# Rack console server for 32 devices

## Who needs it and why
Network teams need to reach the serial consoles of routers, switches and UPS units when the network itself is down. They need one rack unit that serves 32 devices over the LAN.

## What it connects
- At the rear: 32 RS-232 ports on RJ45 and two gigabit LAN ports.
- At the front, for someone standing at the rack: three more RJ45 serial ports, three USB A host sockets and one USB mini-B socket.
- Every rear serial port works with a straight or a crossed lead, without adapters.
- A front light for each of the 32 ports, each LAN link and each mains feed.
- A reset that can't be pressed by accident.

## Power
- Two feeds, 100 to 240 V AC, on C13 cords. The cords' locks have straps that need an anchor on the unit.
- Sessions continue if either feed, or the power conversion behind it, fails.
- At most 25 W.

## Fit
- One rack unit: 44.45 mm high, 450 mm between the posts, heads of screws included.
- At most 360 mm deep, switches included, and at most 5.5 kg.
- Hangs on two loose brackets, fitted near the front or near the rear. Each takes two M3 screws, 30 mm apart in height.
- Replaced whole from the aisle with a screwdriver.

## Environment and safety
- Runs day and night, indoors, in air of 0 to 40 °C, also in a filled rack.
- No scheduled maintenance.
- No vent opening over 5 mm. A 12 mm test finger reaches nothing live.
- At most 0.1 ohm from earth pin to case, and an M4 point for the rack's earth strap.

## Volume
- 2,000 a year. Processes and suppliers are open.

**Design reasoning**

**What the rack leaves us**

The case is 438.4 mm wide and 44 mm high. That leaves 0.45 mm in the height of the slot, so no screw head may stand above the top or below the floor. At the sides there is room for heads.

The worst carrying case is brackets at the rear, with screws at y = 299 mm and the centre of mass taken at mid-depth, 160 mm. The moment is 4.8 kg × 9.81 × 0.139 m = 6.5 N·m. Shared by two brackets with screws 30 mm apart, that is about 110 N across each screw.

**Design decisions**

1. **Stack the 32 serial ports in two rows.** A single row at 14 mm pitch needs 448 mm, more than the case's width. Two bought blocks of 2 × 8 jacks take 230 mm. The two LAN jacks, two inlets and two switches then fit beside them. Each block has its own card, and the two cards are identical.

2. **Make the front removable.** The main board has sockets at the front and LAN jacks at the rear, and they span the whole depth. They couldn't be lowered into a tray with two fixed end walls. So the tray has a floor, sides and a rear wall, and the front is pushed over the sockets afterwards. The main board is L-shaped: a 40 mm wide leg carries the LAN lines to the rear without a cable.

3. **Put two complete supplies beside the boards.** One supply behind two inlets would still be a single point of failure. We use two 60 W open-frame units, whose 12 V outputs are joined through diodes on the main board. At 70 °C each gives half its rating, 30 W, against a load of 22 W. A 40 W unit derated the same way would give only 20 W. Placing the supplies between main board and cards would need 143 + 51 + 150 = 344 mm, even with the supplies turned sideways. Setbacks and switch rockers add about 10 mm, which leaves under 6 mm of the 360 mm for the gaps on both sides of the mains parts. At the right they sit ahead of their inlets, and the mains wiring stays on that side.

4. **Cool without a fan.** A fan wears and would need service. The steel case passes on most of the heat, and 222 side holes of 3 mm let a slow draught through. We estimate that the air inside rises 35 K in a filled rack, to 75 °C on a 40 °C day.
   - The processor gives off 5 W. With fins alone, at an estimated 7 to 8 K/W, it would run near 115 °C in that air.
   - Its heat sink therefore also has a leg that steps down behind the board, and a foot bolted to the floor. The estimate falls to about 94 °C.

5. **Give the lights their own board.** The front sockets take the lower half of the panel at its left. Lamps on the main board would need 36 light guides, most of them arching over the sockets. An upright board on five 5 mm standoffs puts the lamps straight behind their holes, in two rows of 18.

6. **Back the panel with a frame.** Standoffs pressed into the panel would mark its visible face. A frame spot-welded behind it carries them, and also has the ledges and tapped tabs that join the front to tray and cover.

7. **Hold the cover's front edge without screws.** Three tongues welded under the cover slide beneath the panel's top lip. They overlap it by about 2 mm before their lead-ins begin. Three flat-head screws hold the rear edge, and three screws a side hold the rest. A pan head, 2.4 mm high, would not fit the slot.

8. **Keep the joints bare for earthing.** The tray is unpainted, and powder goes only on the outside of cover and front. Each inlet's earth lead goes to a stud in the floor. The sockets' spring fingers press 0.2 mm on the bare edges of their windows.

9. **Accept both kinds of lead electrically.** Each rear port has a straight and a crossed transceiver, and enables the one that sees a signal. Left on the line, the idle one's 5 kilohm receiver would lie in parallel with the far device's. The driver would then see 2.5 kilohm, where RS-232 asks for 3 to 7. So a solid-state relay, rated 60 V, sits ahead of each receiver.
   - Both of a port's relays are closed until one receiver sees a signal. Then the idle one's opens, and the driver sees the far device's receiver alone.
   - A closed relay takes 2 mA at 3.3 V. With a device on every port 32 stay closed and take 0.2 W; with none, all 64 do and take 0.4 W. Either leaves the budget at about 22 W.
   - They cost money, and the 32 on each card cover about 10 of its 186 cm².

**Sheet and mass**

All sheet is galvanised steel. The tray is 1.5 mm, which suits the snap-in inlets; cover, panel, frame and tongues are 1.2 mm. Sheet of 2 mm throughout would add about 2 kg and break the mass limit. Drawn collars give M3 screws 2.8 mm of thread in the tray and 2.4 mm in the frame.

**Making 2,000 a year**

- **Tray, cover, panel, frame:** turret-punched and folded, which needs no dedicated press tools. This asks for one thickness and one bend radius in each piece, corner reliefs, and collars clear of the brake's die.
- **Tongues:** blanked from strip and folded.
- **Front and cover:** spot-welded, then powder-coated with overlaps and threads masked. Panel and frame have windows of one size for the sockets, so that the welding jig's plugs pass through both.
- **Heat sink:** sawn from an aluminium extrusion, drilled and black anodised. Everything but its two holes lies in one section.
- **Insulators:** flame-retardant polycarbonate film, cut on a steel-rule die.
- **Boards:** FR-4, 1.6 mm, with components soldered on.
- **Bought:** sockets, inlets with fuses, two-pole switches, supplies, standoffs, studs, screws, ribbons and thermal pad.

**Assembly**

1. Press standoffs and studs into tray and frame. Weld and coat the front and the cover.
2. Snap inlets and switches into the rear wall and fasten the earth leads.
3. Lay the insulators and screw the supplies down. Fit the wire clips.
4. Lower the serial cards ahead of their places and slide their jacks into the rear windows. Do the same with the main board, then screw all three down.
5. Bolt the heat sink down. It covers two of the board's screws, so it follows them.
6. Push the front, with its light board, over the sockets. Drive four screws up through the floor.
7. Plug in ribbons and leads.
8. Lay the cover 15 mm behind its place, where it rests on the frame's top ledge, and slide it forward. Fit its screws, then the bonding screw.

**Check against the brief**

The model that follows doesn't yet have the supplies called for under air temperature, nor a processor with a stated temperature limit. Both hold up its release.

- **Height:** met, 44 mm; the top and floor screws are flush.
- **Width:** met, 444.8 mm over the side screws.
- **Depth:** met, about 325 mm over the switch rockers.
- **Mass:** met, about 4.8 kg.
- **Ports and lights:** met, 32 + 3 serial, 2 LAN, 3 USB A, 1 mini-B, 36 lamps.
- **Straight or crossed leads:** to be tested on real devices.
- **RS-232:** met on driver load, the far receiver's 5 kilohm alone; signal levels to be tested.
- **Reset:** met; the button lies 2.8 mm behind the panel's face, behind a 2 mm hole.
- **Mains range, inlets and cord anchor:** C14 inlets and a bridge for the straps are there; operation over 100 to 240 V is to be tested.
- **Loss of a feed or supply:** met up to 70 °C inside, 22 W of 30 W; the changeover is to be tested.
- **Power:** 22 W budgeted; to be tested.
- **Air of 0 to 40 °C:** missed in a filled rack. At 40 °C the inside reaches about 75 °C, above the 70 °C for which we count on 30 W from a supply. The filled-rack limit is 35 °C, itself to be tested. To reach 40 °C, both supplies must be of a type specified to give at least 25 W, the most the unit may draw, at 80 °C, which leaves 5 K for error in the estimated rise; it may be dearer, and its size must be checked against the room beside the boards. The processor's estimated 94 °C isn't yet set against a permitted temperature: a type rated above it, with room for error in the estimate, must be named before release, or the heat sink improved.
- **Maintenance:** there is no fan or filter to service; the life of the supplies' capacitors in 75 °C air is to be worked out from their rated hours before the supplies are chosen, and tested.
- **Brackets:** met for the threads; 110 N on 3 × 2.8 mm bears at 13 MPa. The sag at the free end, with 0.45 mm of room in the slot, is to be tested. With brackets at the rear, 0.045 mm of give between screws 30 mm apart uses up that room, so the brackets' fit and stiffness must first be worked out.
- **Replacement:** met; the unit draws out on the side of its brackets once its cables and rack screws are out. The rear cables are unplugged from the aisle behind the rack. A failed supply means changing the whole unit.
- **Openings:** met; vents are 3 mm, and a 12 mm finger finds no way in.
- **Earth:** the M4 point is there; 0.1 ohm is to be tested.

design.py (build123d, millimetres) builds the pieces and their assembly, and ends with product, the parts list, where each made piece names the folder of its shop programs. Its other words: bodies: what moves as one, the first standing still; joins: how the copies of a body hold; joints: a tree, each at 0 in the pose drawn; holds_by: the pair that keeps a setting, or hand, or load; flexible: thin and springy; cables: drawn only; order: each copy with the way it comes from, and how far; show: about six seconds of the product at work; in_place: wound, tied or threaded where it sits; yearly: how many are made in a year; spec: the ratings, loads, sizes and flows of such a product; tools: tool points with their payload. Part 1 of 2:

FILE: design.py
"""32-port serial console server, 1U, with two mains supplies."""
from build123d import *

STEEL = "galvanised steel DX51D"

# Case: x from the middle, y from the panel's face, z from the underside
WIDTH, DEPTH, HEIGHT = 438.4, 320, 44  # 19 inch rack, 1U
T, TRAY_T, R = 1.2, 1.5, 1.2  # zinc-coated sheet, the tray's sheet, inside bend radius
SEAM = 0.6  # behind the panel's lips, wide enough for four bends and the powder
FIT = 0.3  # at folded corners, and inside the cover's sides until their screws draw them in
TOP_LIP, BOTTOM_LIP = 14, 11
TOP_LEDGE, BOTTOM_LEDGE, REAR_LIP, RELIEF = 34, 21.5, 13, 3.5  # the cover lands on the top ledge before it slides home
TONGUES_X, TONGUE_Y, TONGUE_W, TONGUE_L, TONGUE_R = (-110, 0, 110), 12, 30, 22, 2  # they hold the cover's front edge under the top lip
LEAD_L, LEAD_ANGLE, NOTCH_W, NOTCH_Y = 4, 15, 34, 6.5  # a tongue's lead-in, and its notch in the top ledge
DIMPLES, DIMPLE_D = [(y, 22) for y in (70, 126, 185, 260)], 3  # the cover's sides bear on them
BRACKET_Z = (7, 37)
SIDE_SCREWS = [(7.5, z) for z in BRACKET_Z] + [(312, 23)]  # y, z; the front collars clear the brake's die
BRACKET_HOLES = [(y, z) for y in (49, 299) for z in BRACKET_Z]  # M3, 6 deep at most, for 19 inch rack brackets in front or behind
TOP_SCREWS = [(x, DEPTH - 7.6) for x in (-132, 0, 132)]  # their collars clear the brake's die
FLOOR_SCREWS = [(x, 16.5) for x in (-195, -65, 65, 195)]
VENTS_Y, VENT_Z, VENT_PITCH, VENT_D = (103, 148.5, 222), 20.4, 7, 3
INNER_VENT_D = 3.4
M3, M4, CLEAR_D, SINK_D = 3, 4, 4, 5.6
COLLAR_H, TRAY_COLLAR_H = 1.2, 1.3  # drawn and tapped: 2.4 and 2.8 of thread with the sheet
UNDERCUT_H = 1  # a flat head for thin sheet ends short of the sheet below
STANDOFF_D = 4.2
HALF, BEND = WIDTH / 2, R + T
INNER = HALF - T - FIT  # outside of tray and frame
TRAY_Y, TRAY_TOP = BOTTOM_LIP + SEAM, HEIGHT - T
WALL_TOP, NOSE_Z = HEIGHT - BEND - FIT, BEND - FIT

# Front
STANDOFF_H, PCB = 6, 1.6
DECK = STANDOFF_H + PCB  # top of the boards
RESET_X, RESET_H, RESET_D = -179.5, 4.2, 2
TWIN_X, CONSOLE_X, MINI_X = -154, -119, -95.8
USB_X = [-74.3 + 26.2 * i for i in range(3)]
USB_W, USB_H, USB_AXIS, USB_DEPTH = 14.6, 7.2, 4.4, 14  # over the flared mouth
USB_FLARE = 0.75
MINI_W, MINI_H, MINI_DEPTH = 7.7, 3.9, 9
LAMP_X, LAMP_PITCH, LINK_X, LAMP_ROWS, LAMP_D = -159, 11.1, 119, (34.4, 28.4), 3
LAMP_COLUMNS = [LAMP_X + LAMP_PITCH * i for i in range(17)] + [LINK_X]  # power, 16 ports, LAN
LAMPS = [(x, z) for z in LAMP_ROWS for x in LAMP_COLUMNS]
PLAY = 0.5  # round a socket in its window, enough for bends, weld and powder
FINGER_W, FINGER_L, FINGER_Y, FINGER_PRESS = 2.5, 7, 1.8, 0.2  # spring fingers on each socket's shield press on its window's bare edge

# Modular jacks, RJ45 to IEC 60603-7: width, height, depth, columns, rows
CONSOLE, TWIN = (15.8, 12.4, 16, 1, 1), (31, 12.4, 16, 2, 1)
LAN, SERIAL = (16, 13.5, 21.5, 1, 1), (115, 26, 28, 8, 2)
PORT_PITCH, PORT_Z, SHIELD = 14, 6.4, 0.25
MOUTH_W, MOUTH_H, MOUTH_DEPTH, LATCH_W, LATCH_NECK, LATCH_STEP, CATCH = 11.9, 6.8, 8.8, 6.3, 4.06, 1.5, 2.4

# Rear wall
CARD_X, LAN_X = (-150, -22), (54.5, 73.5)
MAINS_X, MAINS_Z, FEEDS = 148.5, TRAY_TOP / 2, (-1, 1)  # one feed to each side of the cords' anchor
INLET_X, SWITCH_X = ([MAINS_X + s * out for s in FEEDS] for out in (23, 52))
ANCHOR_L, ANCHOR_W, ANCHOR_H = 20, 4, 3  # a lanced bridge for the straps of the two cord locks, which come with the cords
BOND_AT = (64, 31)  # M4 screw for the rack's earth strap
SWITCH_CUT, INLET_CUT = (22, 19.4), (27.5, 32)
SWITCH_BODY = (21.7, 18.9)
SWITCH_TABS = [(x, y) for x in (0, 7) for y in (-5.5, 5.5)]
INLET_PINS = [(7, 3), (-7, 3), (0, 7)]  # IEC 60320 C14: neutral, live, earth; facing the inlet with earth up, live is on the left
JACK_FACE = DEPTH + 0.5

# Boards
SCREW_HOLE, SETBACK = 3.2, 3  # a board's edge lies this far behind its sockets' faces
MAIN_LEFT, MAIN_RIGHT, MAIN_DEPTH, LEG_LEFT, LEG_ROOT = -195, 84, 146, 44, 8
BOARD_REAR = JACK_FACE - SETBACK
MAIN_HOLES = ([(x, 26) for x in (-186, -137, -89, -38, 37, 78)] + [(x, 139) for x in (-151, -65, -23, 30, 78)]
              + [(-186, 119), (4, 88), (50, 162), (64, 230), (64, 288)])
CARD_W, CARD_DEPTH = 124, 150  # a serial card has 16 ports; its origin is the middle of its rear edge
CARD_HOLES = [(x, -31) for x in (-56, 0, 56)] + [(x, -144) for x in (-43, -1, 56)]
LIGHT_LEFT, LIGHT_RIGHT, LIGHT_H, LIGHT_Z = -177, 135, 17, sum(LAMP_ROWS) / 2
EAR_X, EAR_W, EAR_DROP = LAMP_X + 6.5 * LAMP_PITCH, 12, 14  # the middle standoff lies below the lamp holes
LIGHT_HOLES = [(x, 0) for x in (-171, 34, 82, 129)] + [(EAR_X, 4 - EAR_DROP)]
LIGHT_POSTS, LIGHT_STANDOFF_H = [(x, LIGHT_Z + y) for x, y in LIGHT_HOLES], 5
LIGHT_Y = T + LIGHT_STANDOFF_H  # the light board's face, on which the lamps sit
CARD_HEADER, MAIN_HEADER_Y, LIGHT_HEADER = (-22, -142), 133, (58, 42)
HEADER_L, HEADER_W, HEADER_H, HEADER_FLOOR, PLUG_H = 28, 9, 9, 2.4, 11
RIBBON_W, RIBBON_T = 16 * 1.27, 0.9
CPU_AT, CPU_W, CPU_H, PAD_T, PAD_GAP = (4, 118), 21, 2.2, 2, 1.5
# The heat sink, about the chip's middle: its leg steps down behind the board, and its foot is bolted to the floor
SINK_L, SINK_T, SINK_FRONT, FOOT_W, FINS, FIN_T, FIN_PITCH, FIN_H = 60, 4, -21, 14, 7, 2, 8, 22
SINK_Z, SINK_LEG = DECK + CPU_H + PAD_GAP, MAIN_DEPTH + 1 - CPU_AT[1]
FOOT_Z, FOOT_HOLE = TRAY_T - SINK_Z, 4.5
FOOT_HOLES = [(x, SINK_LEG + SINK_T + FOOT_W / 2) for x in (-18, 18)]
SINK_STUDS = [(CPU_AT[0] + x, CPU_AT[1] + y) for x, y in FOOT_HOLES]
BOARD_R = 2
MAIN_OUTLINE = [(MAIN_LEFT, SETBACK), (MAIN_RIGHT, SETBACK), (MAIN_RIGHT, BOARD_REAR), (LEG_LEFT, BOARD_REAR),
                (LEG_LEFT, MAIN_DEPTH + LEG_ROOT), (LEG_LEFT - LEG_ROOT, MAIN_DEPTH), (MAIN_LEFT, MAIN_DEPTH)]
CARD_OUTLINE = [(-CARD_W / 2, -CARD_DEPTH), (CARD_W / 2, -CARD_DEPTH), (CARD_W / 2, 0), (-CARD_W / 2, 0)]
LIGHT_OUTLINE = [(LIGHT_LEFT, -LIGHT_H / 2), (EAR_X - EAR_W / 2, -LIGHT_H / 2), (EAR_X - EAR_W / 2, -EAR_DROP), (EAR_X + EAR_W / 2, -EAR_DROP),
                 (EAR_X + EAR_W / 2, -LIGHT_H / 2), (LIGHT_RIGHT, -LIGHT_H / 2), (LIGHT_RIGHT, LIGHT_H / 2), (LIGHT_LEFT, LIGHT_H / 2)]
DC_IN = [(77, 122), (77, 106)]
# Leads in the boards: (hole, places), about the middle of a socket's face
TAIL = 3
USB_LEADS = [(0.95, [(x, 13) for x in (-3.5, -1, 1, 3.5)]), (2.3, [(-6.57, 10.3), (6.57, 10.3)])]
MINI_LEADS = [(0.7, [(0.8 * i - 1.6, 8.4 - 1.2 * (i % 2)) for i in range(5)]), (1.5, [(-3.65, 5.2), (3.65, 5.2)])]
RESET_LEADS = [(1, [(-2.25, 8), (2.25, 8)]), (1.3, [(-3.5, 10.5), (3.5, 10.5)])]
HEADER_LEADS = [(1, [(2.54 * (i // 2 - 3.5), 2.54 * (i % 2 - 0.5)) for i in range(16)])]
LAMP_LEADS = [(0.9, [(-1.27, 0), (1.27, 0)])]

# Supplies and earth
SUPPLY_X, SUPPLY_Y, SUPPLY_Z, SUPPLY_L, SUPPLY_W = (124, 183), 180, 8, 76.2, 50.8
SUPPLY_HOLES = [(a * 69.9 / 2, b * 44.5 / 2) for a in (-1, 1) for b in (-1, 1)]
FILM_L, FILM_W, FILM_T, FILM_R, FILM_HOLE = 92, 57, 0.5, 3, 4.6
EARTH = [(x, 245) for x in INLET_X]
WASHER_T, LUG_T = 0.8, 0.75
CLIPS = [(x, 248) for x in SWITCH_X]  # the screws of the clips that hold the mains wires
CLIP_POST_D, CLIP_Z, CLIP_REACH, CLIP_BORE, CLIP_T = 7.1, 20, 10, 4, 1.2
BOARD_POSTS = MAIN_HOLES + [(c + x, BOARD_REAR + y) for c in CARD_X for x, y in CARD_HOLES]
SUPPLY_POSTS = [(c + y, SUPPLY_Y + x) for c in SUPPLY_X for x, y in SUPPLY_HOLES]

# Windows: middle x, middle z, width, height, corner radius
FRONT_WINDOWS = ([(x, DECK + j[1] / 2, j[0] + 2 * PLAY, j[1] + 2 * PLAY, 0) for x, j in ((TWIN_X, TWIN), (CONSOLE_X, CONSOLE))]
                 + [(x, DECK + USB_AXIS, USB_W + 2 * PLAY, USB_H + 2 * PLAY, 1.5) for x in USB_X])
MINI_WINDOW = (MINI_X, DECK + MINI_H / 2, MINI_W + 2 * PLAY, MINI_H + 2 * PLAY, 0)
FRAME_WINDOWS = FRONT_WINDOWS + [MINI_WINDOW]  # as large as the panel's: the welding jig's plugs pass through both
REAR_WINDOWS = ([(x, DECK + j[1] / 2, j[0] + 2 * PLAY, j[1] + 2 * PLAY, 0) for xs, j in ((CARD_X, SERIAL), (LAN_X, LAN)) for x in xs]
                + [(x, MAINS_Z, *cut, 0) for xs, cut in ((SWITCH_X, SWITCH_CUT), (INLET_X, INLET_CUT)) for x in xs])
VENT_HOLES = [(y + i * VENT_PITCH / 2, VENT_Z + j * VENT_PITCH / 2) for y in VENTS_Y for i in range(-4, 5) for j in range(-4, 5)
              if (i + j) % 2 == 0 and abs(i * j) < 16]

ON = (Align.CENTER, Align.CENTER, Align.MIN)
UNDER = (Align.CENTER, Align.CENTER, Align.MAX)
BEHIND = (Align.CENTER, Align.MIN, Align.MIN)
INTO = Plane.XZ  # sketches on the front; a negative amount goes into the case


def bent(*corners, t=T, r=R):
    """The section of a bent strip, from its outside corners, counter-clockwise."""
    with BuildSketch() as section:
        with BuildLine():
            FilletPolyline(*corners, radius=r + t)
            offset(amount=t, side=Side.LEFT)
        make_face()
    return section.sketch


def holes(d, places):
    with BuildSketch() as field:
        with Locations(*places):
            Circle(d / 2)
    return field.sketch


def windows(table):
    with BuildSketch() as field:
        for x, z, w, h, r in table:
            with Locations((x, z)):
                RectangleRounded(w, h, r) if r else Rectangle(w, h)
    return field.sketch


def mini_outline(grow):
    """USB mini-B: wide above, narrow below."""
    w, h = MINI_W / 2 + grow, MINI_H / 2 + grow
    return [(-w, h), (-w, 0.5), (0.6 - w, -0.3), (0.6 - w, -h), (w - 0.6, -h), (w - 0.6, -0.3), (w, 0.5), (w, h)]


def make_cover():
    with BuildPart() as cover:
        with BuildSketch(INTO.offset(-TOP_LIP - SEAM)):
            add(bent((HALF, 0), (HALF, HEIGHT), (-HALF, HEIGHT), (-HALF, 0)))
        extrude(amount=TOP_LIP + SEAM - DEPTH)
        with Locations(*[(s * (HALF - T / 2), T + SEAM, NOSE_Z) for s in (-1, 1)]):  # the sides run on between the panel's lips
            Box(T, TOP_LIP - T, HEIGHT - BEND - NOSE_Z, align=BEHIND)
        with BuildSketch(Plane.YZ):  # the left side is like the right
            add(holes(VENT_D, VENT_HOLES))
            add(holes(CLEAR_D, SIDE_SCREWS + BRACKET_HOLES))
        extrude(amount=HALF, both=True, mode=Mode.SUBTRACT)
        with Locations(*[(x, y, HEIGHT) for x, y in TOP_SCREWS]):
            CounterSinkHole(CLEAR_D / 2, SINK_D / 2, T, 90)
    return cover.part


def make_cover_tongue():
    """Spot-welded under the cover; its origin is on top, where the lead-in begins"""
    tip = Vector(-LEAD_L, 0).rotate(Axis.Z, LEAD_ANGLE)
    with BuildPart() as tongue:
        with BuildSketch(Plane.YZ):
            add(bent((TONGUE_L, 0), (0, 0), (tip.X, tip.Y)))
        extrude(amount=TONGUE_W / 2, both=True)
        fillet(tongue.edges().filter_by(GeomType.LINE).filter_by(lambda edge: abs(edge.length - T) < 0.01), TONGUE_R)
    return tongue.part


def make_front_panel():
    with BuildPart() as panel:
        with BuildSketch(Plane.YZ):
            add(bent((TOP_LIP, HEIGHT), (0, HEIGHT), (0, 0), (BOTTOM_LIP, 0)))
        extrude(amount=HALF, both=True)
        with BuildSketch(INTO):
            add(windows(FRONT_WINDOWS))
            with Locations(MINI_WINDOW[:2]):
                Polygon(*mini_outline(PLAY), align=None)
            add(holes(LAMP_D, LAMPS))
            add(holes(RESET_D, [(RESET_X, DECK + RESET_H)]))
        extrude(amount=-T, mode=Mode.SUBTRACT)
    return panel.part


def make_front_frame():
    """Spot-welded inside the panel: ledges for cover and floor, and a tapped tab at each end"""
    with BuildPart() as frame:
        with BuildSketch(Plane.YZ):
            add(bent((TOP_LEDGE, TRAY_TOP), (T, TRAY_TOP), (T, TRAY_T), (BOTTOM_LEDGE, TRAY_T)))
        extrude(amount=INNER - RELIEF, both=True)
        with Locations(*[(x, NOTCH_Y, TRAY_TOP - T) for x in TONGUES_X]):
            Box(NOTCH_W, TOP_LEDGE, T, align=BEHIND, mode=Mode.SUBTRACT)
        with BuildSketch(Plane.XY.offset(TRAY_T + RELIEF)):
            add(bent((-INNER, BOTTOM_LIP), (-INNER, T), (INNER, T), (INNER, BOTTOM_LIP)))
        extrude(amount=TRAY_TOP - TRAY_T - 2 * RELIEF)
        with Locations(*[(s * (INNER - T / 2), T + RELIEF, TRAY_T + T + FIT) for s in (-1, 1)]):
            Box(T, BOTTOM_LIP - T - RELIEF, TRAY_TOP - TRAY_T - 2 * (T + FIT), align=BEHIND)
        for x in (T - INNER, INNER - T - COLLAR_H):
            extrude(Plane.YZ.offset(x) * holes(M3 + T, SIDE_SCREWS[:2]), COLLAR_H)
        extrude(Plane.YZ * holes(M3, SIDE_SCREWS[:2]), HALF, both=True, mode=Mode.SUBTRACT)
        with Locations(*[(x, y, TRAY_T + T) for x, y in FLOOR_SCREWS]):
            Cylinder((M3 + T) / 2, COLLAR_H, align=ON)
            Cylinder(M3 / 2, 4 * T, mode=Mode.SUBTRACT)
        with BuildSketch(INTO):
            add(windows(FRAME_WINDOWS))
            add(holes(STANDOFF_D, LAMPS + [(RESET_X, DECK + RESET_H)] + LIGHT_POSTS))
        extrude(amount=-2 * T, mode=Mode.SUBTRACT)
    return frame.part


def make_tray():
    """Floor, inner sides and rear wall with its lip"""
    tapped = SIDE_SCREWS[2:] + BRACKET_HOLES
    with BuildPart() as tray:
        with BuildSketch(INTO.offset(-TRAY_Y)):
            add(bent((-INNER, WALL_TOP), (-INNER, 0), (INNER, 0), (INNER, WALL_TOP), t=TRAY_T))
        extrude(amount=TRAY_Y - DEPTH)
        with Locations((0, DEPTH - RELIEF, 0)):
            Box(WIDTH, RELIEF, RELIEF, align=BEHIND, mode=Mode.SUBTRACT)
        with BuildSketch(Plane.YZ):
            add(bent((DEPTH - RELIEF, 0), (DEPTH, 0), (DEPTH, TRAY_TOP), (DEPTH - REAR_LIP, TRAY_TOP), t=TRAY_T))
        extrude(amount=INNER - TRAY_T - FIT, both=True)
        with Locations((-INNER, DEPTH, 0), (INNER, DEPTH, 0)):  # corner reliefs
            Box(2 * RELIEF, 2 * RELIEF, 2 * RELIEF, mode=Mode.SUBTRACT)
        for x in (TRAY_T - INNER, INNER - TRAY_T - TRAY_COLLAR_H):
            extrude(Plane.YZ.offset(x) * holes(M3 + TRAY_T, tapped), TRAY_COLLAR_H)
        with BuildSketch(Plane.YZ):
            add(holes(M3, tapped))
            add(holes(INNER_VENT_D, VENT_HOLES))
        extrude(amount=HALF, both=True, mode=Mode.SUBTRACT)
        with Locations(*[(x, y, TRAY_TOP - TRAY_T) for x, y in TOP_SCREWS]):
            Cylinder((M3 + TRAY_T) / 2, TRAY_COLLAR_H, align=UNDER)
            Cylinder(M3 / 2, 4 * TRAY_T, mode=Mode.SUBTRACT)
        for depth, mode in ((0, Mode.ADD), (TRAY_T, Mode.SUBTRACT)):
            with Locations(*[on_side(s, y, z) * Pos(Z=-T - depth) for s in (-1, 1) for y, z in DIMPLES]):
                Cone(DIMPLE_D / 2 + FIT, DIMPLE_D / 2, FIT, align=UNDER, mode=mode)
        extrude(INTO.offset(TRAY_T - DEPTH) * holes(M4 + TRAY_T, [BOND_AT]), TRAY_COLLAR_H)
        with BuildSketch(INTO.offset(-DEPTH)):
            add(windows(REAR_WINDOWS + [(MAINS_X, MAINS_Z, ANCHOR_W, ANCHOR_L, 0)]))
            add(holes(M4, [BOND_AT]))
        extrude(amount=TRAY_T + TRAY_COLLAR_H, mode=Mode.SUBTRACT)
        with BuildSketch(Plane.YZ.offset(MAINS_X)), Locations((DEPTH, MAINS_Z)):
            arch = [(0, -ANCHOR_L / 2), (ANCHOR_H, ANCHOR_H - ANCHOR_L / 2), (ANCHOR_H, ANCHOR_L / 2 - ANCHOR_H), (0, ANCHOR_L / 2)]
            Polygon(*arch, *[(y - TRAY_T, z) for y, z in arch[::-1]], align=None)
        extrude(amount=ANCHOR_W / 2, both=True)
        with BuildSketch():
            add(holes(STANDOFF_D, BOARD_POSTS + SUPPLY_POSTS))
            add(holes(M4, EARTH + SINK_STUDS))
            add(holes(CLIP_POST_D, CLIPS))
        extrude(amount=TRAY_T, mode=Mode.SUBTRACT)
        with Locations(*[Location((x, y, 0), (180, 0, 0)) for x, y in FLOOR_SCREWS]):
            CounterSinkHole(CLEAR_D / 2, SINK_D / 2, TRAY_T, 90)
    return tray.part


def columns(jack):
    return [PORT_PITCH * (i - (jack[3] - 1) / 2) for i in range(jack[3])]


def ports(jack):
    """The middle of each mouth: latches down in the lower row, up in the upper."""
    rows = [(PORT_Z, 0), (jack[1] - PORT_Z, 180)][:jack[4]]
    return [Location((x, 0, z), (0, turn, 0)) for x in columns(jack) for z, turn in rows]


def jack_leads(jack):
    """Staggered pins, port by port, then the shield's legs. Facing a mouth with its latch down, pin 1 is on the left.
    A LAN jack has each pair's own centre tap between that pair's two pins."""
    count = 12 if jack == LAN else 8
    pins = [(x + (1 - 2 * row) * 1.27 * (i - (count - 1) / 2), jack[2] - 2 - 2.54 * (1 - i % 2) - 7 * (jack[4] - 1 - row))
            for x in columns(jack) for row in range(jack[4]) for i in range(count)]
    return [(0.9, pins), (1.6, [(s * (jack[0] / 2 - 0.6), 7) for s in (-1, 1)])]


def lead_holes(leads, place):
    with BuildSketch() as field:
        for d, points in leads:
            add(holes(d, [(place * Pos(*point)).position for point in points]))
    return field.sketch


def tails(d, points):
    """Solder tails, 0.3 under their holes."""
    return extrude(holes(d - 0.3, points), -TAIL, mode=Mode.PRIVATE)


# The sockets on each board, with their leads
MAIN_SOCKETS = {"twin": (jack_leads(TWIN), Pos(TWIN_X, 0)), "console": (jack_leads(CONSOLE), Pos(CONSOLE_X, 0)),
                "mini": (MINI_LEADS, Pos(MINI_X, 0)), "reset": (RESET_LEADS, Pos(RESET_X, 0)), "light": (HEADER_LEADS, Pos(*LIGHT_HEADER)),
                **{f"usb{i}": (USB_LEADS, Pos(x, 0)) for i, x in enumerate(USB_X)},
                **{f"lan{i}": (jack_leads(LAN), Pos(x, JACK_FACE) * Rot(Z=180)) for i, x in enumerate(LAN_X)},
                **{f"card{i}": (HEADER_LEADS, Pos(x + CARD_HEADER[0], MAIN_HEADER_Y)) for i, x in enumerate(CARD_X)}}
CARD_SOCKETS = {"serial": (jack_leads(SERIAL), Pos(0, SETBACK) * Rot(Z=180)), "bus": (HEADER_LEADS, Pos(*CARD_HEADER))}
LIGHT_SOCKETS = {"bus": (HEADER_LEADS, Pos(LIGHT_HEADER[0], 0) * Rot(X=180)),
                 **{f"lamp{i}": (LAMP_LEADS, Pos(x, z - LIGHT_Z)) for i, (x, z) in enumerate(LAMPS)}}


def bare_board(corners, screws, sockets):
    with BuildPart() as board:
        with BuildSketch() as outline:
            Polygon(*corners, align=None)
            fillet(outline.vertices(), BOARD_R)
            add(holes(SCREW_HOLE, screws), mode=Mode.SUBTRACT)
            add([lead_holes(*socket) for socket in sockets.values()], mode=Mode.SUBTRACT)
        extrude(amount=PCB)
    return board.part


def make_main_board():
    return bare_board(MAIN_OUTLINE, MAIN_HOLES, MAIN_SOCKETS)

def make_serial_card():
    return bare_board(CARD_OUTLINE, CARD_HOLES, CARD_SOCKETS)


def make_light_board():
    return bare_board(LIGHT_OUTLINE, LIGHT_HOLES, LIGHT_SOCKETS)

def sink_outline():
    """The extrusion's section: base, leg, foot, then the fins from the rear."""
    back, toe = SINK_LEG + SINK_T, SINK_LEG + SINK_T + FOOT_W
    fins = [(SINK_FRONT + FIN_PITCH * i + y, SINK_T + z) for i in reversed(range(FINS)) for y, z in ((FIN_T, 0), (FIN_T, FIN_H), (0, FIN_H), (0, 0))]
    return [(SINK_FRONT, 0), (SINK_LEG, 0), (SINK_LEG, FOOT_Z), (toe, FOOT_Z), (toe, FOOT_Z + SINK_T), (back, FOOT_Z + SINK_T), (back, SINK_T), *fins[:-1]]


def make_heat_sink():
    with BuildPart() as sink:
        with BuildSketch(Plane.YZ):
            Polygon(*sink_outline(), align=None)
        extrude(amount=SINK_L / 2, both=True)
        extrude(holes(FOOT_HOLE, FOOT_HOLES), FOOT_Z, mode=Mode.SUBTRACT)
    return sink.part


def make_insulator():
    with BuildPart() as film:
        with BuildSketch():
            RectangleRounded(FILM_L, FILM_W, FILM_R)
            add(holes(FILM_HOLE, SUPPLY_HOLES), mode=Mode.SUBTRACT)
        extrude(amount=FILM_T)
    return film.part


# Bought parts

def plug_room():
    """RJ45: the mouth, the latch's two slots, the catch and the room for the plug's nose."""
    low = -MOUTH_H / 2
    with BuildPart() as room:
        with Locations((0, 0, low)):
            Box(MOUTH_W, MOUTH_DEPTH, MOUTH_H, align=BEHIND)
        with Locations((0, 0, low - LATCH_STEP)):
            Box(LATCH_W, MOUTH_DEPTH + CATCH, LATCH_STEP - low, align=BEHIND)
        with Locations((0, 0, low - 2 * LATCH_STEP)):
            Box(LATCH_NECK, CATCH, LATCH_STEP, align=BEHIND)
            with Locations((0, CATCH)):
                Box(LATCH_W, MOUTH_DEPTH, LATCH_STEP, align=BEHIND)
    return room.part


def finger(gap, root=FINGER_L, nose=0.6):
    """A shield's spring finger, unloaded: its crest stands higher than the gap to the window's edge."""
    ridge = [(root, 0), (FINGER_Y, gap + FINGER_PRESS), (nose, gap - FINGER_PRESS)]
    with BuildPart() as leaf:
        with BuildSketch(Plane.YZ):
            Polygon(*ridge, *[(y, z - SHIELD) for y, z in ridge[::-1]], align=None)
        extrude(amount=FINGER_W / 2, both=True)
    return leaf.part


def lance():
    """The slot that a finger leaves in a shell's wall."""
    with BuildPart() as slot, Locations((0, FINGER_L / 2)):
        Box(FINGER_W + 0.4, FINGER_L - 2, 1, align=UNDER)
    return slot.part


def flanks(width, heights):
    return [Location((s * width / 2, 0, z), (0, s * 90, 0)) for s in (-1, 1) for z in heights]


def make_jack_body(jack):
    w, h, d = jack[:3]
    with BuildPart() as body:
        with Locations((0, SHIELD)):
            Box(w - 2 * SHIELD, d - 2 * SHIELD, h - SHIELD, align=BEHIND)
        with Locations(*ports(jack)):
            add(plug_room(), mode=Mode.SUBTRACT)
    return body.part


def make_jack_shield(jack):
    webs = [x - PORT_PITCH / 2 for x in columns(jack)[1:]] or [0]
    with BuildPart() as shield:
        Box(jack[0], jack[2], jack[1], align=BEHIND)
        offset(amount=-SHIELD, openings=shield.faces().sort_by(Axis.Z)[0], kind=Kind.INTERSECTION)
        with Locations(*ports(jack)):
            add(plug_room(), mode=Mode.SUBTRACT)
        with Locations(*[Pos(x, 0, jack[1]) for x in webs], *flanks(jack[0], [PORT_Z, jack[1] - PORT_Z][:jack[4]])):
            add(finger(PLAY))
        if jack == SERIAL:  # a row below too, ahead of the card's edge
            with Locations(*[Location((x, 0, 0), (0, 180, 0)) for x in webs]):
                add(finger(PLAY, 0, SETBACK - 0.3))
        add(tails(*jack_leads(jack)[1]))
    return shield.part


def make_jack_contacts(jack):
    with BuildPart() as wire:
        with BuildSketch(Plane.YZ):
            Polygon((1, MOUTH_H / 2), (MOUTH_DEPTH, 0.8), (MOUTH_DEPTH, 1.2), (2, MOUTH_H / 2), align=None)
        extrude(amount=0.23, both=True)
    with BuildPart() as contacts:
        with Locations(*ports(jack)), GridLocations(1.02, 0, 8, 1):
            add(wire.part)
        add(tails(*jack_leads(jack)[0]))
    return contacts.part


def make_usb_shell():
    """USB A: mouth 12.5 x 5.1, with four flared lips."""
    mouth = INTO.shift_origin((0, 0, USB_AXIS))
    with BuildPart() as shell:
        with BuildSketch(mouth):
            RectangleRounded(USB_W - 2 * USB_FLARE, USB_H - 2 * USB_FLARE, 0.6)
        extrude(amount=-USB_DEPTH)
        with BuildSketch(mouth):
            Rectangle(USB_W, 4.4)
            Rectangle(11.4, USB_H)
        extrude(amount=-0.4)
        with BuildSketch(mouth):
            Rectangle(12.5, 5.1)
        extrude(amount=-USB_DEPTH, mode=Mode.SUBTRACT)
        with Locations(Pos(Z=USB_AXIS + USB_H / 2 - USB_FLARE), *flanks(USB_W - 2 * USB_FLARE, [USB_AXIS])):
            add(lance(), mode=Mode.SUBTRACT)
            add(finger(USB_FLARE + PLAY))
        d, legs = USB_LEADS[1]
        with Locations(*legs):
            Box(0.6, d - 0.6, USB_AXIS, align=ON)
        add(tails(d, legs))
    return shell.part


def make_usb_tongue():
    with BuildPart() as tongue:
        with Locations((0, 0.6, USB_AXIS + 0.1)):
            Box(11.1, 9, 1.84, align=BEHIND)
        with Locations((0, 9.2, USB_AXIS - 2.55)):
            Box(12.5, USB_DEPTH - 9.2, 5.1, align=BEHIND)
        add(tails(*USB_LEADS[0]))
        with Locations((0, 9.2, 0)):
            Box(11, USB_DEPTH - 9.2, USB_AXIS - 2.85, align=BEHIND)
    return tongue.part


def make_mini_shell():
    with BuildPart() as shell:
        with BuildSketch(INTO.shift_origin((0, 0, MINI_H / 2))):
            Polygon(*mini_outline(0), align=None)
            Polygon(*mini_outline(-0.4), align=None, mode=Mode.SUBTRACT)
        extrude(amount=-MINI_DEPTH)
        with Locations((0, 0, MINI_H)):
            add(lance(), mode=Mode.SUBTRACT)
            add(finger(PLAY))
        with Locations(*[(x, y, -TAIL) for x, y in MINI_LEADS[1][1]]):
            Box(0.4, 1, TAIL + MINI_H, align=ON)
    return shell.part


def make_mini_tongue():
    with BuildPart() as tongue:
        with BuildSketch(INTO.shift_origin((0, 0, MINI_H / 2)).offset(-6)):
            Polygon(*mini_outline(-0.4), align=None)
        extrude(amount=6 - MINI_DEPTH)
        with Locations((0, 0.8, 1.2)):
            Box(5, 6, 1.5, align=BEHIND)
        add(tails(*MINI_LEADS[0]))
    return tongue.part


def make_reset_switch():
    with BuildPart() as switch:
        with Locations((0, 5.4, 0)):
            Box(7.4, 5.8, RESET_H + 3, align=BEHIND)
        extrude(INTO.offset(-5.4) * holes(3.6, [(0, RESET_H)]), -1.25, mode=Mode.SUBTRACT)
        add([tails(*leads) for leads in RESET_LEADS])
    return switch.part


def make_reset_button():
    with BuildPart() as button:
        extrude(INTO.offset(-2.8) * holes(3.5, [(0, RESET_H)]), -3.6)
    return button.part


def make_lamp():
    with BuildPart() as lamp:
        Cylinder(1.9, 1, align=ON)
        Cylinder(LAMP_D / 2, 5.16, align=ON)
        fillet(lamp.edges().sort_by(Axis.Z)[-1], 1.45)
        with Locations(*LAMP_LEADS[0][1]):
            Box(0.5, 0.5, 4, align=UNDER)
    return lamp.part


def make_header():
    with BuildPart() as header:
        Box(HEADER_L, HEADER_W, HEADER_H, align=ON)
        with Locations((0, 0, HEADER_FLOOR)):
            Box(HEADER_L - 2.4, HEADER_W - 2.4, HEADER_H, align=ON, mode=Mode.SUBTRACT)
        with Locations(*[(x, y, -TAIL) for x, y in HEADER_LEADS[0][1]]):
            Box(0.64, 0.64, TAIL + HEADER_H - 1, align=ON)
    return header.part


def make_ribbon_socket():
    with BuildPart() as socket:
        with Locations((0, 0, HEADER_FLOOR)):
            Box(HEADER_L - 2.6, HEADER_W - 2.6, PLUG_H, align=ON)
            with Locations(*HEADER_LEADS[0][1]):
                Box(0.6, 0.6, HEADER_H - HEADER_FLOOR, align=ON, mode=Mode.SUBTRACT)
        with Locations((0, 0, PLUG_H)):
            Box(RIBBON_W, HEADER_W, RIBBON_T, align=ON, mode=Mode.SUBTRACT)
    return socket.part


def make_ribbon(*way):
    with BuildPart() as ribbon:
        with BuildSketch(Plane.YZ):
            add(bent(*way, t=RIBBON_T, r=4))
        extrude(amount=RIBBON_W / 2, both=True)
    return ribbon.part


def make_card_ribbon():
    span, z = BOARD_REAR + CARD_HEADER[1] - MAIN_HEADER_Y, PLUG_H + RIBBON_T
    return make_ribbon((span + 3, z), (span - 8, z), (span / 2, z + 8), (8, z), (-3, z))


def make_light_ribbon():
    y, slack = LIGHT_Y + PCB + PLUG_H - LIGHT_HEADER[1], 7
    return make_ribbon((y, LIGHT_Z - DECK + 3), (y, PLUG_H - slack), (-8 - slack, PLUG_H - slack), (-8, PLUG_H), (3, PLUG_H))


def make_square(side, height):
    with BuildPart() as square:
        Box(side, side, height, align=ON)
    return square.part


def make_ring(outside, bore, height):
    with BuildPart() as ring:
        Cylinder(outside / 2, height, align=ON)
        Hole(bore / 2)
    return ring.part


def make_screw(head, length, d=M3):
    """With a cross recess: a pan head, or in M3 a flanged hexagon or an undercut flat head."""
    with BuildPart() as screw:
        Cylinder(d / 2, length, align=UNDER)
        if head == "hexagon":
            Cylinder(3.5, 0.8, align=ON)
            with BuildSketch():
                RegularPolygon(2.5, 6, major_radius=False)
            extrude(amount=3.2)
        elif head == "pan":
            Cylinder(*{M3: (2.8, 2.4), M4: (4, 3.1)}[d], align=ON)
            fillet(screw.edges().sort_by(Axis.Z)[-1], 1.2)
        else:
            Cone(SINK_D / 2 - UNDERCUT_H, SINK_D / 2, UNDERCUT_H, align=UNDER)
        top = screw.part.bounding_box().max.Z
        for turn in (0, 90):
            with BuildSketch(Plane.XZ.rotated((0, 0, turn))):
                Polygon((-1.5, top), (-0.4, top - 1.6), (0.4, top - 1.6), (1.5, top), align=None)
            extrude(amount=0.35, both=True, mode=Mode.SUBTRACT)
    return screw.part


def make_stud():
    with BuildPart() as stud:
        Cylinder(M4 / 2, 10, align=ON)
    return stud.part


def make_nut():
    with BuildPart() as nut:
        with BuildSketch():
            RegularPolygon(3.5, 6, major_radius=False)
            Circle(M4 / 2, mode=Mode.SUBTRACT)
        extrude(amount=3.2)
    return nut.part


def make_toothed_washer():
    with BuildPart() as washer:
        with BuildSketch():
            Circle(4)
            Circle(2.15, mode=Mode.SUBTRACT)
            with PolarLocations(4, 9):
                Rectangle(2, 0.9, mode=Mode.SUBTRACT)
        extrude(amount=WASHER_T)
    return washer.part


def make_earth_lug():
    with BuildPart() as lug:
        with BuildSketch():
            Circle(4)
            Rectangle(2.8, 7, align=(Align.CENTER, Align.MIN))
            Circle(2.15, mode=Mode.SUBTRACT)
        extrude(amount=LUG_T)
        with BuildSketch(INTO.offset(-6.2)), Locations((0, 1.65)):
            Circle(1.65)
            Circle(0.9, mode=Mode.SUBTRACT)
        extrude(amount=-6)
    return lug.part


def make_wire_clip():
    """A P-clip about its screw, its legs pressed together."""
    r = CLIP_BORE / 2 + CLIP_T
    with BuildPart() as clip:
        with BuildSketch(Plane.XZ):
            with Locations((-5, 0)):
                Rectangle(CLIP_REACH + 5, 2 * CLIP_T, align=Align.MIN)
            with Locations((CLIP_REACH, r)):
                Circle(r)
                Circle(CLIP_BORE / 2, mode=Mode.SUBTRACT)
        extrude(amount=5, both=True)
        Hole(2.2)
    return clip.part


def make_inlet():
    """IEC 60320 C14 with a fuse drawer: recess 24.25 x 16.3, pins 2 x 4, the earth pin 3 longer."""
    w, h = INLET_CUT
    with BuildPart() as inlet:
        extrude(windows([(0, 0, 31, 36, 2)]), 3)
        extrude(windows([(0, 0, w - 0.4, h - 0.4, 2)]), -24)
        with BuildSketch(Plane.XY.offset(3)), Locations((0, 5)):
            Rectangle(24.25, 16.3)
            with Locations((-12.125, 8.15), (12.125, 8.15)):
                Rectangle(6.5, 6.5, rotation=45, mode=Mode.SUBTRACT)
        extrude(amount=-18.5, mode=Mode.SUBTRACT)
        for (x, y), length in zip(INLET_PINS, (14, 14, 17)):
            with Locations((x, y, -15.5)):
                Box(2, 4, length, align=ON)
            with Locations((x, y, -24)):
                Box(0.8, 6.3, 8, align=UNDER)
        with BuildSketch(Plane.XZ):  # snaps
            Polygon((w / 2 - 0.5, -TRAY_T - 0.1), (w / 2 - 0.5, -TRAY_T - 7), (w / 2 + 1, -TRAY_T - 0.1), align=None)
            mirror(about=Plane.YZ)
        extrude(amount=4, both=True)
        with BuildSketch(Plane.XY.offset(3)), Locations((0, -10.2)):  # fuse drawer
            Rectangle(24, 8)
            Rectangle(23, 7, mode=Mode.SUBTRACT)
        extrude(amount=-1.5, mode=Mode.SUBTRACT)
    return inlet.part


def make_switch_housing():
    w, l = SWITCH_BODY
    with BuildPart() as housing:
        extrude(windows([(0, 0, 21, 24, 1)]), 2)
        Box(l, w, 12.5, align=UNDER)
        with BuildSketch(Plane.XZ):  # snaps
            Polygon((l / 2, -0.8), (l / 2, -8), (l / 2 + 0.7, -2.9), align=None)
            mirror(about=Plane.YZ)
        extrude(amount=4.8, both=True)
        with Locations((0, 0, -4.6)):
            Box(l - 2, w - 1.4, 10, align=ON, mode=Mode.SUBTRACT)
        with Locations((0, 0, 1)):
            Cylinder(0.65, w - 0.5, rotation=(90, 0, 0), mode=Mode.SUBTRACT)
        with Locations(*[(x, y, -12.5) for x, y in SWITCH_TABS]):
            Box(0.8, 4.8, 7.5, align=UNDER)
    return housing.part


def make_switch_rocker():
    """About its pivot."""
    w, l = SWITCH_BODY
    r = l / 2 - 1.15
    with BuildPart() as rocker:
        with BuildSketch(Plane.XZ):
            Circle(r)
            Polygon((0, 1.3), (-r, 2.8), (-r, -2), (r, -2), (r, 2.8), align=None, mode=Mode.INTERSECT)
        extrude(amount=w / 2 - 0.85, both=True)
        Cylinder(0.6, w - 0.6, rotation=(90, 0, 0))
    return rocker.part


def make_supply_board():
    with BuildPart() as board:
        Box(SUPPLY_L, SUPPLY_W, PCB, align=ON)
        extrude(holes(SCREW_HOLE, SUPPLY_HOLES), PCB, mode=Mode.SUBTRACT)
    return board.part


def make_supply_windings():
    with BuildPart() as wound:
        with Locations((7.5, 2, PCB)):
            Box(15, 28, 21, align=ON)
            Box(21, 15, 23.4, align=ON)
        with Locations((-20.5, -10, PCB)):
            Box(10, 12, 16, align=ON)
    return wound.part


def make_supply_capacitors():
    with BuildPart() as cans:
        with Locations((-12, 10, PCB)):
            Cylinder(6.5, 22, align=ON)
        with Locations((23.5, -8.5, PCB), (23.5, 8.5, PCB)):
            Cylinder(4, 17, align=ON)
    return cans.part


def make_supply_terminals():
    with BuildPart() as terminals:
        with Locations((0, 0, PCB)):
            with GridLocations(SUPPLY_L - 7, 0, 2, 1):
                Box(6, 12, 3, align=ON)
            with GridLocations(SUPPLY_L - 6, 7.92, 2, 2):
                Box(1.1, 1.1, 9.4, align=ON)
    return terminals.part


def on_side(s, y, z):
    return Location((s * HALF, y, z), (0, s * 90, 0))


def on_front(x, y, z):
    return Location((x, y, z), (90, 0, 0))


def on_back(x, y, z):
    return Location((x, y, z), (-90, 0, 0))


def on_rear_wall(x, x_dir):
    return Plane((x, DEPTH, MAINS_Z), x_dir, (0, 1, 0)).location


DECKED = Pos(Z=DECK)
MAIN = {name: DECKED * place for name, (leads, place) in MAIN_SOCKETS.items()}
CARDS = [Pos(x, BOARD_REAR, STANDOFF_H) for x in CARD_X]
SERIALS = [card * Pos(Z=PCB) * CARD_SOCKETS["serial"][1] for card in CARDS]
LANS = [MAIN["lan0"], MAIN["lan1"]]
USBS = [MAIN[f"usb{i}"] for i in range(3)]
HEADERS = ([MAIN["card0"], MAIN["card1"], MAIN["light"]] + [card * Pos(*CARD_HEADER, PCB) for card in CARDS]
           + [on_back(LIGHT_HEADER[0], LIGHT_Y + PCB, LIGHT_Z)])
SUPPLIES = [Location((x, SUPPLY_Y, SUPPLY_Z), (0, 0, -90)) for x in SUPPLY_X]
INLETS = [on_rear_wall(x, (-1, 0, 0)) for x in INLET_X]
SWITCHES = [on_rear_wall(x, (0, 0, 1)) for x in SWITCH_X]
CPU = DECKED * Pos(*CPU_AT)
SINK = Pos(*CPU_AT, SINK_Z)
LAMP_PLACES = {link: [on_front(x, LIGHT_Y, z) for x, z in LAMPS if (x == LINK_X) == link] for link in (False, True)}
BOND = on_back(BOND_AT[0], DEPTH, BOND_AT[1])

if __name__ == "__main__":
    def copies(piece, places):
        return [place * piece for place in places]

    assembly = Compound(children=[
        Location() * make_tray(),  # Tray-1
        Location() * make_cover(),  # Cover-1
        *copies(make_cover_tongue(), [Pos(x, TONGUE_Y, TRAY_TOP) for x in TONGUES_X]),  # Cover tongue
        Location() * make_front_panel(),  # Front panel-1
        Location() * make_front_frame(),  # Front frame-1
        Pos(Z=STANDOFF_H) * make_main_board(),  # Main board-1
        *copies(make_serial_card(), CARDS),  # Serial card
        on_front(0, LIGHT_Y + PCB, LIGHT_Z) * make_light_board(),  # Light board-1
        SINK * make_heat_sink(),  # Heat sink-1
        *copies(make_insulator(), [place * Pos(Z=TRAY_T - SUPPLY_Z) for place in SUPPLIES]),  # Insulator
        MAIN["twin"] * make_jack_body(TWIN),  # Twin jack body-1
        MAIN["twin"] * make_jack_shield(TWIN),  # Twin jack shield-1
        MAIN["twin"] * make_jack_contacts(TWIN),  # Twin jack contacts-1
        MAIN["console"] * make_jack_body(CONSOLE),  # Console jack body-1
        MAIN["console"] * make_jack_shield(CONSOLE),  # Console jack shield-1
        MAIN["console"] * make_jack_contacts(CONSOLE),  # Console jack contacts-1
        *copies(make_jack_body(LAN), LANS),  # LAN jack body
        *copies(make_jack_shield(LAN), LANS),  # LAN jack shield
        *copies(make_jack_contacts(LAN), LANS),  # LAN jack contacts
        *copies(make_jack_body(SERIAL), SERIALS),  # Serial jack body
        *copies(make_jack_shield(SERIAL), SERIALS),  # Serial jack shield
        *copies(make_jack_contacts(SERIAL), SERIALS),  # Serial jack contacts
        *copies(make_usb_shell(), USBS),  # USB shell
        *copies(make_usb_tongue(), USBS),  # USB tongue
        MAIN["mini"] * make_mini_shell(),  # Mini USB shell-1
        MAIN["mini"] * make_mini_tongue(),  # Mini USB tongue-1
        MAIN["reset"] * make_reset_switch(),  # Reset switch-1
        MAIN["reset"] * make_reset_button(),  # Reset button-1
        *copies(make_lamp(), LAMP_PLACES[False]),  # LED
        *copies(make_lamp(), LAMP_PLACES[True]),  # Link LED
        *copies(make_header(), HEADERS),  # Header
        *copies(make_ribbon_socket(), HEADERS),  # Ribbon socket
        *copies(make_card_ribbon(), HEADERS[:2]),  # Card ribbon
        MAIN["light"] * make_light_ribbon(),  # Light ribbon-1
        CPU * make_square(CPU_W, CPU_H),  # Processor-1
        SINK * Pos(Z=-PAD_T) * make_square(CPU_W, PAD_T),  # Thermal pad-1
        *copies(make_stud(), [Pos(x, y) for x, y in SINK_STUDS]),  # Sink stud
        *copies(make_nut(), [Pos(x, y, TRAY_T + SINK_T + WASHER_T) for x, y in SINK_STUDS]),  # Sink nut
        *copies(make_supply_board(), SUPPLIES),  # Supply board

        *copies(make_supply_windings(), SUPPLIES),  # Supply windings
        *copies(make_supply_capacitors(), SUPPLIES),  # Supply capacitors
        *copies(make_supply_terminals(), SUPPLIES),  # Supply terminals
        *copies(make_inlet(), INLETS),  # Inlet
        *copies(make_switch_housing(), SWITCHES),  # Switch housing
        *copies(make_switch_rocker(), [place * Location((0, 0, 1), (0, -10, 0)) for place in SWITCHES]),  # Switch rocker
        *copies(make_stud(), [Pos(x, y) for x, y in EARTH]),  # Earth stud
        *copies(make_toothed_washer(), [Pos(x, y, TRAY_T) for x, y in EARTH] + [Pos(x, y, TRAY_T + SINK_T) for x, y in SINK_STUDS] + [BOND]),  # Toothed washer
        *copies(make_earth_lug(), [Pos(x, y, TRAY_T + WASHER_T) for x, y in EARTH]),  # Earth lug
        *copies(make_nut(), [Pos(x, y, TRAY_T + WASHER_T + LUG_T) for x, y in EARTH]),  # Earth nut
        BOND * Pos(Z=WASHER_T) * make_screw("pan", 8, M4),  # Bonding screw-1
        *copies(make_ring(CLIP_POST_D, M4, CLIP_Z), [Pos(x, y) for x, y in CLIPS]),  # Clip standoff

        *copies(make_wire_clip(), [Location((x, y, CLIP_Z), (0, 0, turn)) for (x, y), turn in zip(CLIPS, (0, 180))]),  # Wire clip
        *copies(make_ring(9, 4.3, WASHER_T), [Pos(x, y, CLIP_Z + 2 * CLIP_T) for x, y in CLIPS]),  # Clip washer
        *copies(make_screw("pan", 8, M4), [Pos(x, y, CLIP_Z + 2 * CLIP_T + WASHER_T) for x, y in CLIPS]),  # Clip screw
        *copies(make_ring(STANDOFF_D, M3, STANDOFF_H), [Pos(x, y) for x, y in BOARD_POSTS]),  # Board standoff
        *copies(make_ring(STANDOFF_D, M3, LIGHT_STANDOFF_H), [on_back(x, T, z) for x, z in LIGHT_POSTS]),  # Light standoff
        *copies(make_ring(STANDOFF_D, M3, SUPPLY_Z), [Pos(x, y) for x, y in SUPPLY_POSTS]),  # Supply standoff
        *copies(make_screw("pan", 6), [Pos(x, y, DECK) for x, y in BOARD_POSTS]),  # Board screw
        *copies(make_screw("pan", 6), [on_back(x, LIGHT_Y + PCB, z) for x, z in LIGHT_POSTS]),  # Light screw
        *copies(make_screw("pan", 6), [Pos(x, y, SUPPLY_Z + PCB) for x, y in SUPPLY_POSTS]),  # Supply screw
        *copies(make_screw("hexagon", 6), [on_side(s, y, z) for s in (1, -1) for y, z in SIDE_SCREWS]),  # Side screw
        *copies(make_screw("flat", 5), [Pos(x, y, HEIGHT) for x, y in TOP_SCREWS]),  # Top screw
        *copies(make_screw("flat", 5), [Location((x, y, 0), (180, 0, 0)) for x, y in FLOOR_SCREWS]),  # Floor screw
    ])


def named(piece, count, first=1):
    return [f"{piece}-{i}" for i in range(first, first + count)]


def put(names, way=(0, 0, 1), travel=50):
    return {"put": names, "from": way, "travel": travel}


def unit(name, *parts):
    """The pieces of one bought unit: (piece, material, finish, grams)."""
    return {piece: {"bought": name, "material": material, "finish": finish, "grams": grams} for piece, material, finish, grams in parts}


def socket_unit(name, shield, grams, *parts):
    """Its shield is thin spring brass, whose fingers give way in the window."""
    pieces = unit(f"{name}, with panel earth fingers", (shield, "brass C260", "nickel", grams), *parts)
    pieces[shield]["flexible"] = True
    return pieces


def jack_unit(piece, name, grams, count=1):
    return socket_unit(name, f"{piece} shield", 0.3 * grams, (f"{piece} body", "PA6-GF30 V0", "black plastic", 0.6 * grams),
                       (f"{piece} contacts", "phosphor bronze", "gold", 0.12 * count))


def jack(piece, n=1):
    return [f"{piece} {part}-{n}" for part in ("body", "shield", "contacts")]


def black_screw(name, start, length, grams):
    return {"bought": name, "material": "steel", "finish": "blackened steel", "grams": grams,
            "threads": [{"male": True, "d": M3, "pitch": 0.5, "from": [0, 0, -start], "to": [0, 0, -length]}]}


def wire(colour, *points):
    return {"d": 2, "finish": f"{colour} plastic", "through": [["case", list(at), way] for at, way in points]}


def feed(n):
    """Inlet, switch, clip, supply and main board, and the earth lead. The wires' insulated push-ons and latching plugs are not drawn"""
    at = lambda place, *point: (place * Pos(*point)).position
    front, rear, up, down = [0, -1, 0], [0, 1, 0], [0, 0, 1], [0, 0, -1]
    leads = [wire("green", (at(INLETS[n], *INLET_PINS[2], -31), front), ((EARTH[n][0], EARTH[n][1] + 11, TRAY_T + WASHER_T + 1.65), front))]
    for pole, (side, mains, low) in enumerate(((1, "blue", "black"), (-1, "brown", "red"))):
        tab, s = at(INLETS[n], *INLET_PINS[pole], -31), FEEDS[n]
        out = at(SUPPLIES[n], SUPPLY_L / 2 - 3, side * 3.96, 10.5)
        leads += [wire(mains, (tab, front), (((INLET_X[n] + SWITCH_X[n]) / 2, 276 - 5 * s * side, MAINS_Z), [s, 0, 0]), (at(SWITCHES[n], 0, 5.5 * side, -19), rear)),
                  wire(mains, (at(SWITCHES[n], 7, 5.5 * side, -19), front), ((CLIPS[n][0] - s * CLIP_REACH + side, CLIPS[n][1], CLIP_Z + CLIP_T + CLIP_BORE / 2), front),
                       (at(SUPPLIES[n], -10 - SUPPLY_L / 2, side * 3.96, 19), front), (at(SUPPLIES[n], 3 - SUPPLY_L / 2, side * 3.96, 10.5), down)),
                  wire(low, (out, up), ((105, DC_IN[n][1] - 2 * side, 28), [-1, 0, 0]), ((DC_IN[n][0], DC_IN[n][1] - side * 1.98, DECK + 9), down))]
    return leads


LEDS = named("LED", len(LAMP_PLACES[False])) + named("Link LED", 2)
TONGUES = named("Cover tongue", len(TONGUES_X))
CLINCHED = (named("Board standoff", len(BOARD_POSTS)) + named("Supply standoff", len(SUPPLY_POSTS)) + named("Clip standoff", 2)
            + named("Earth stud", 2) + named("Sink stud", 2))
MAIN_PARTS = [["Processor-1"], jack("Twin jack"), jack("Console jack"), jack("LAN jack"), jack("LAN jack", 2), ["Mini USB shell-1", "Mini USB tongue-1"],
              *[[f"USB shell-{n}", f"USB tongue-{n}"] for n in (1, 2, 3)], ["Reset switch-1", "Reset button-1"],
              ["Header-1"], ["Header-2"], ["Header-3"]]
INTO_REAR_WALL = [[0, -3, 0], [0, 0, 5], [0, -12, 0], [0, 0, 50]]

product = {
    "name": "32-port serial console server",
    "yearly": 2000,
    "pieces": {
        "Tray": {"folder": "tray", "material": STEEL, "finish": "zinc steel"},
        "Cover": {"folder": "cover", "material": STEEL, "finish": "#2e2f30 paint"},
        "Cover tongue": {"folder": "cover_tongue", "material": STEEL, "finish": "zinc steel"},
        "Front panel": {"folder": "front_panel", "material": STEEL, "finish": "#202127 paint"},
        "Front frame": {"folder": "front_frame", "material": STEEL, "finish": "#202127 paint"},
        # The boards' small components, such as transceivers and the receivers' relays, are not drawn
        "Main board": {"folder": "main_board", "material": "FR4", "finish": "green circuit board"},
        "Serial card": {"folder": "serial_card", "material": "FR4", "finish": "green circuit board"},
        "Light board": {"folder": "light_board", "material": "FR4", "finish": "green circuit board"},
        "Heat sink": {"folder": "heat_sink", "material": "aluminium 6063-T6", "finish": "black anodised aluminium"},
        "Insulator": {"folder": "insulator", "material": "PC V0", "finish": "black plastic"},
        # A socket, switch, inlet or ribbon is named by its plastic; its contacts and cores are copper alloy
        **jack_unit("Twin jack", "shielded RJ45 jack 1 x 2, latch down", 7, 2),
        **jack_unit("Console jack", "shielded RJ45 jack, latch down", 4),
        **jack_unit("LAN jack", "shielded RJ45 jack with gigabit magnetics, four separate centre taps", 7),
        **jack_unit("Serial jack", "shielded RJ45 jack block 2 x 8", 75, 16),
        **socket_unit("USB 2.0 A socket, right angle", "USB shell", 1.3, ("USB tongue", "PBT-GF30 V0", "white plastic", 0.7)),
        **socket_unit("USB 2.0 mini-B socket, right angle", "Mini USB shell", 0.6, ("Mini USB tongue", "PBT-GF30 V0", "black plastic", 0.2)),
        **unit("tactile switch 6 x 6, right angle, 1.6 N", ("Reset switch", "PA6 V0", "black plastic", 0.4), ("Reset button", "PA6 V0", "black plastic", 0.1)),
        "LED": {"bought": "LED 3", "finish": "#7d837c plastic"},
        **unit("two-colour LED 3 mm, green and orange, two leads", ("Link LED", "epoxy", "#7d837c plastic", 0.1)),
        **unit("box header 2 x 8, 2.54 pitch", ("Header", "PBT-GF30 V0", "black plastic", 2)),
        **unit("IDC ribbon socket 2 x 8, 2.54 pitch", ("Ribbon socket", "PBT-GF30 V0", "grey plastic", 2.5)),
        "Card ribbon": {"bought": "16-way flat ribbon cable, 28 AWG copper, 55 long", "material": "PVC", "finish": "grey plastic", "grams": 1.7, "flexible": True},
        "Light ribbon": {"bought": "16-way flat ribbon cable, 28 AWG copper, 50 long", "material": "PVC", "finish": "grey plastic", "grams": 1.5, "flexible": True},
        **unit("network processor chip with 512 MB DDR3L in its package, BGA-400, 5 W", ("Processor", "epoxy", "black plastic", 2)),
        **unit("soft thermal pad 21 x 21 x 2, 6 W/mK, one side adhesive", ("Thermal pad", "silicone", "grey rubber", 2.6)),
        "Sink stud": {"bought": "STUD M4x10"},
        "Sink nut": {"bought": "ISO4032 M4"},
        # Either supply carries the whole load in the warm case, where it gives half its rating
        **unit("open frame power supply 230 V to 12 V, 5 A, 60 W", ("Supply board", "circuit board", "green circuit board", 13.5),
               ("Supply windings", "ferrite and copper wire", "yellow tape", 37.5), ("Supply capacitors", "aluminium, sleeved", "black sleeve", 15),
               ("Supply terminals", "nylon", "white nylon", 2)),
        **unit("IEC appliance inlet C14, 10 A, with 2 A slow fuse, snap-in, 1.5 mm panel", ("Inlet", "PA6 V0", "black plastic", 17)),
        **unit("snap-in mains rocker switch, double pole, 250 V 6 A", ("Switch housing", "PA6 V0", "black plastic", 4.9),
               ("Switch rocker", "PA6 V0", "black plastic", 1.6)),
        "Earth stud": {"bought": "STUD M4x10"},
        **unit("toothed lock washer DIN 6797 A, M4", ("Toothed washer", "spring steel", "zinc steel", 0.2)),
        **unit("crimp ring terminal M4, bare, 0.5-1.5 mm2", ("Earth lug", "copper, tinned", "tin", 0.6)),
        "Earth nut": {"bought": "ISO4032 M4"},
        "Bonding screw": {"bought": "ISO7045 M4x8"},
        "Clip standoff": {"bought": "STANDOFF M4x20"},
        **unit("nylon P-clip 4 mm, 10 wide, M4", ("Wire clip", "PA6 V0", "black plastic", 0.55)),
        "Clip washer": {"bought": "ISO7089 M4"},
        "Clip screw": {"bought": "ISO7045 M4x8"},
        "Board standoff": {"bought": "STANDOFF M3x6"},
        "Light standoff": {"bought": "STANDOFF M3x5"},
        "Supply standoff": {"bought": "STANDOFF M3x8"},
        "Board screw": {"bought": "ISO7045 M3x6"},
        "Light screw": {"bought": "ISO7045 M3x6"},
        "Supply screw": {"bought": "ISO7045 M3x6"},
        "Side screw": black_screw("hexagon screw M3x6 with a serrated flange, cross recess", 0, 6, 0.9),
        "Top screw": black_screw("undercut flat head screw M3x5, head 5.6 x 1, cross recess", UNDERCUT_H, 5, 0.3),
        "Floor screw": black_screw("undercut flat head screw M3x5, head 5.6 x 1, cross recess", UNDERCUT_H, 5, 0.3),
    },
    "bodies": {"case": ["Tray-1"], "rocker 1": ["Switch rocker-1"], "rocker 2": ["Switch rocker-2"], "button": ["Reset button-1"]},
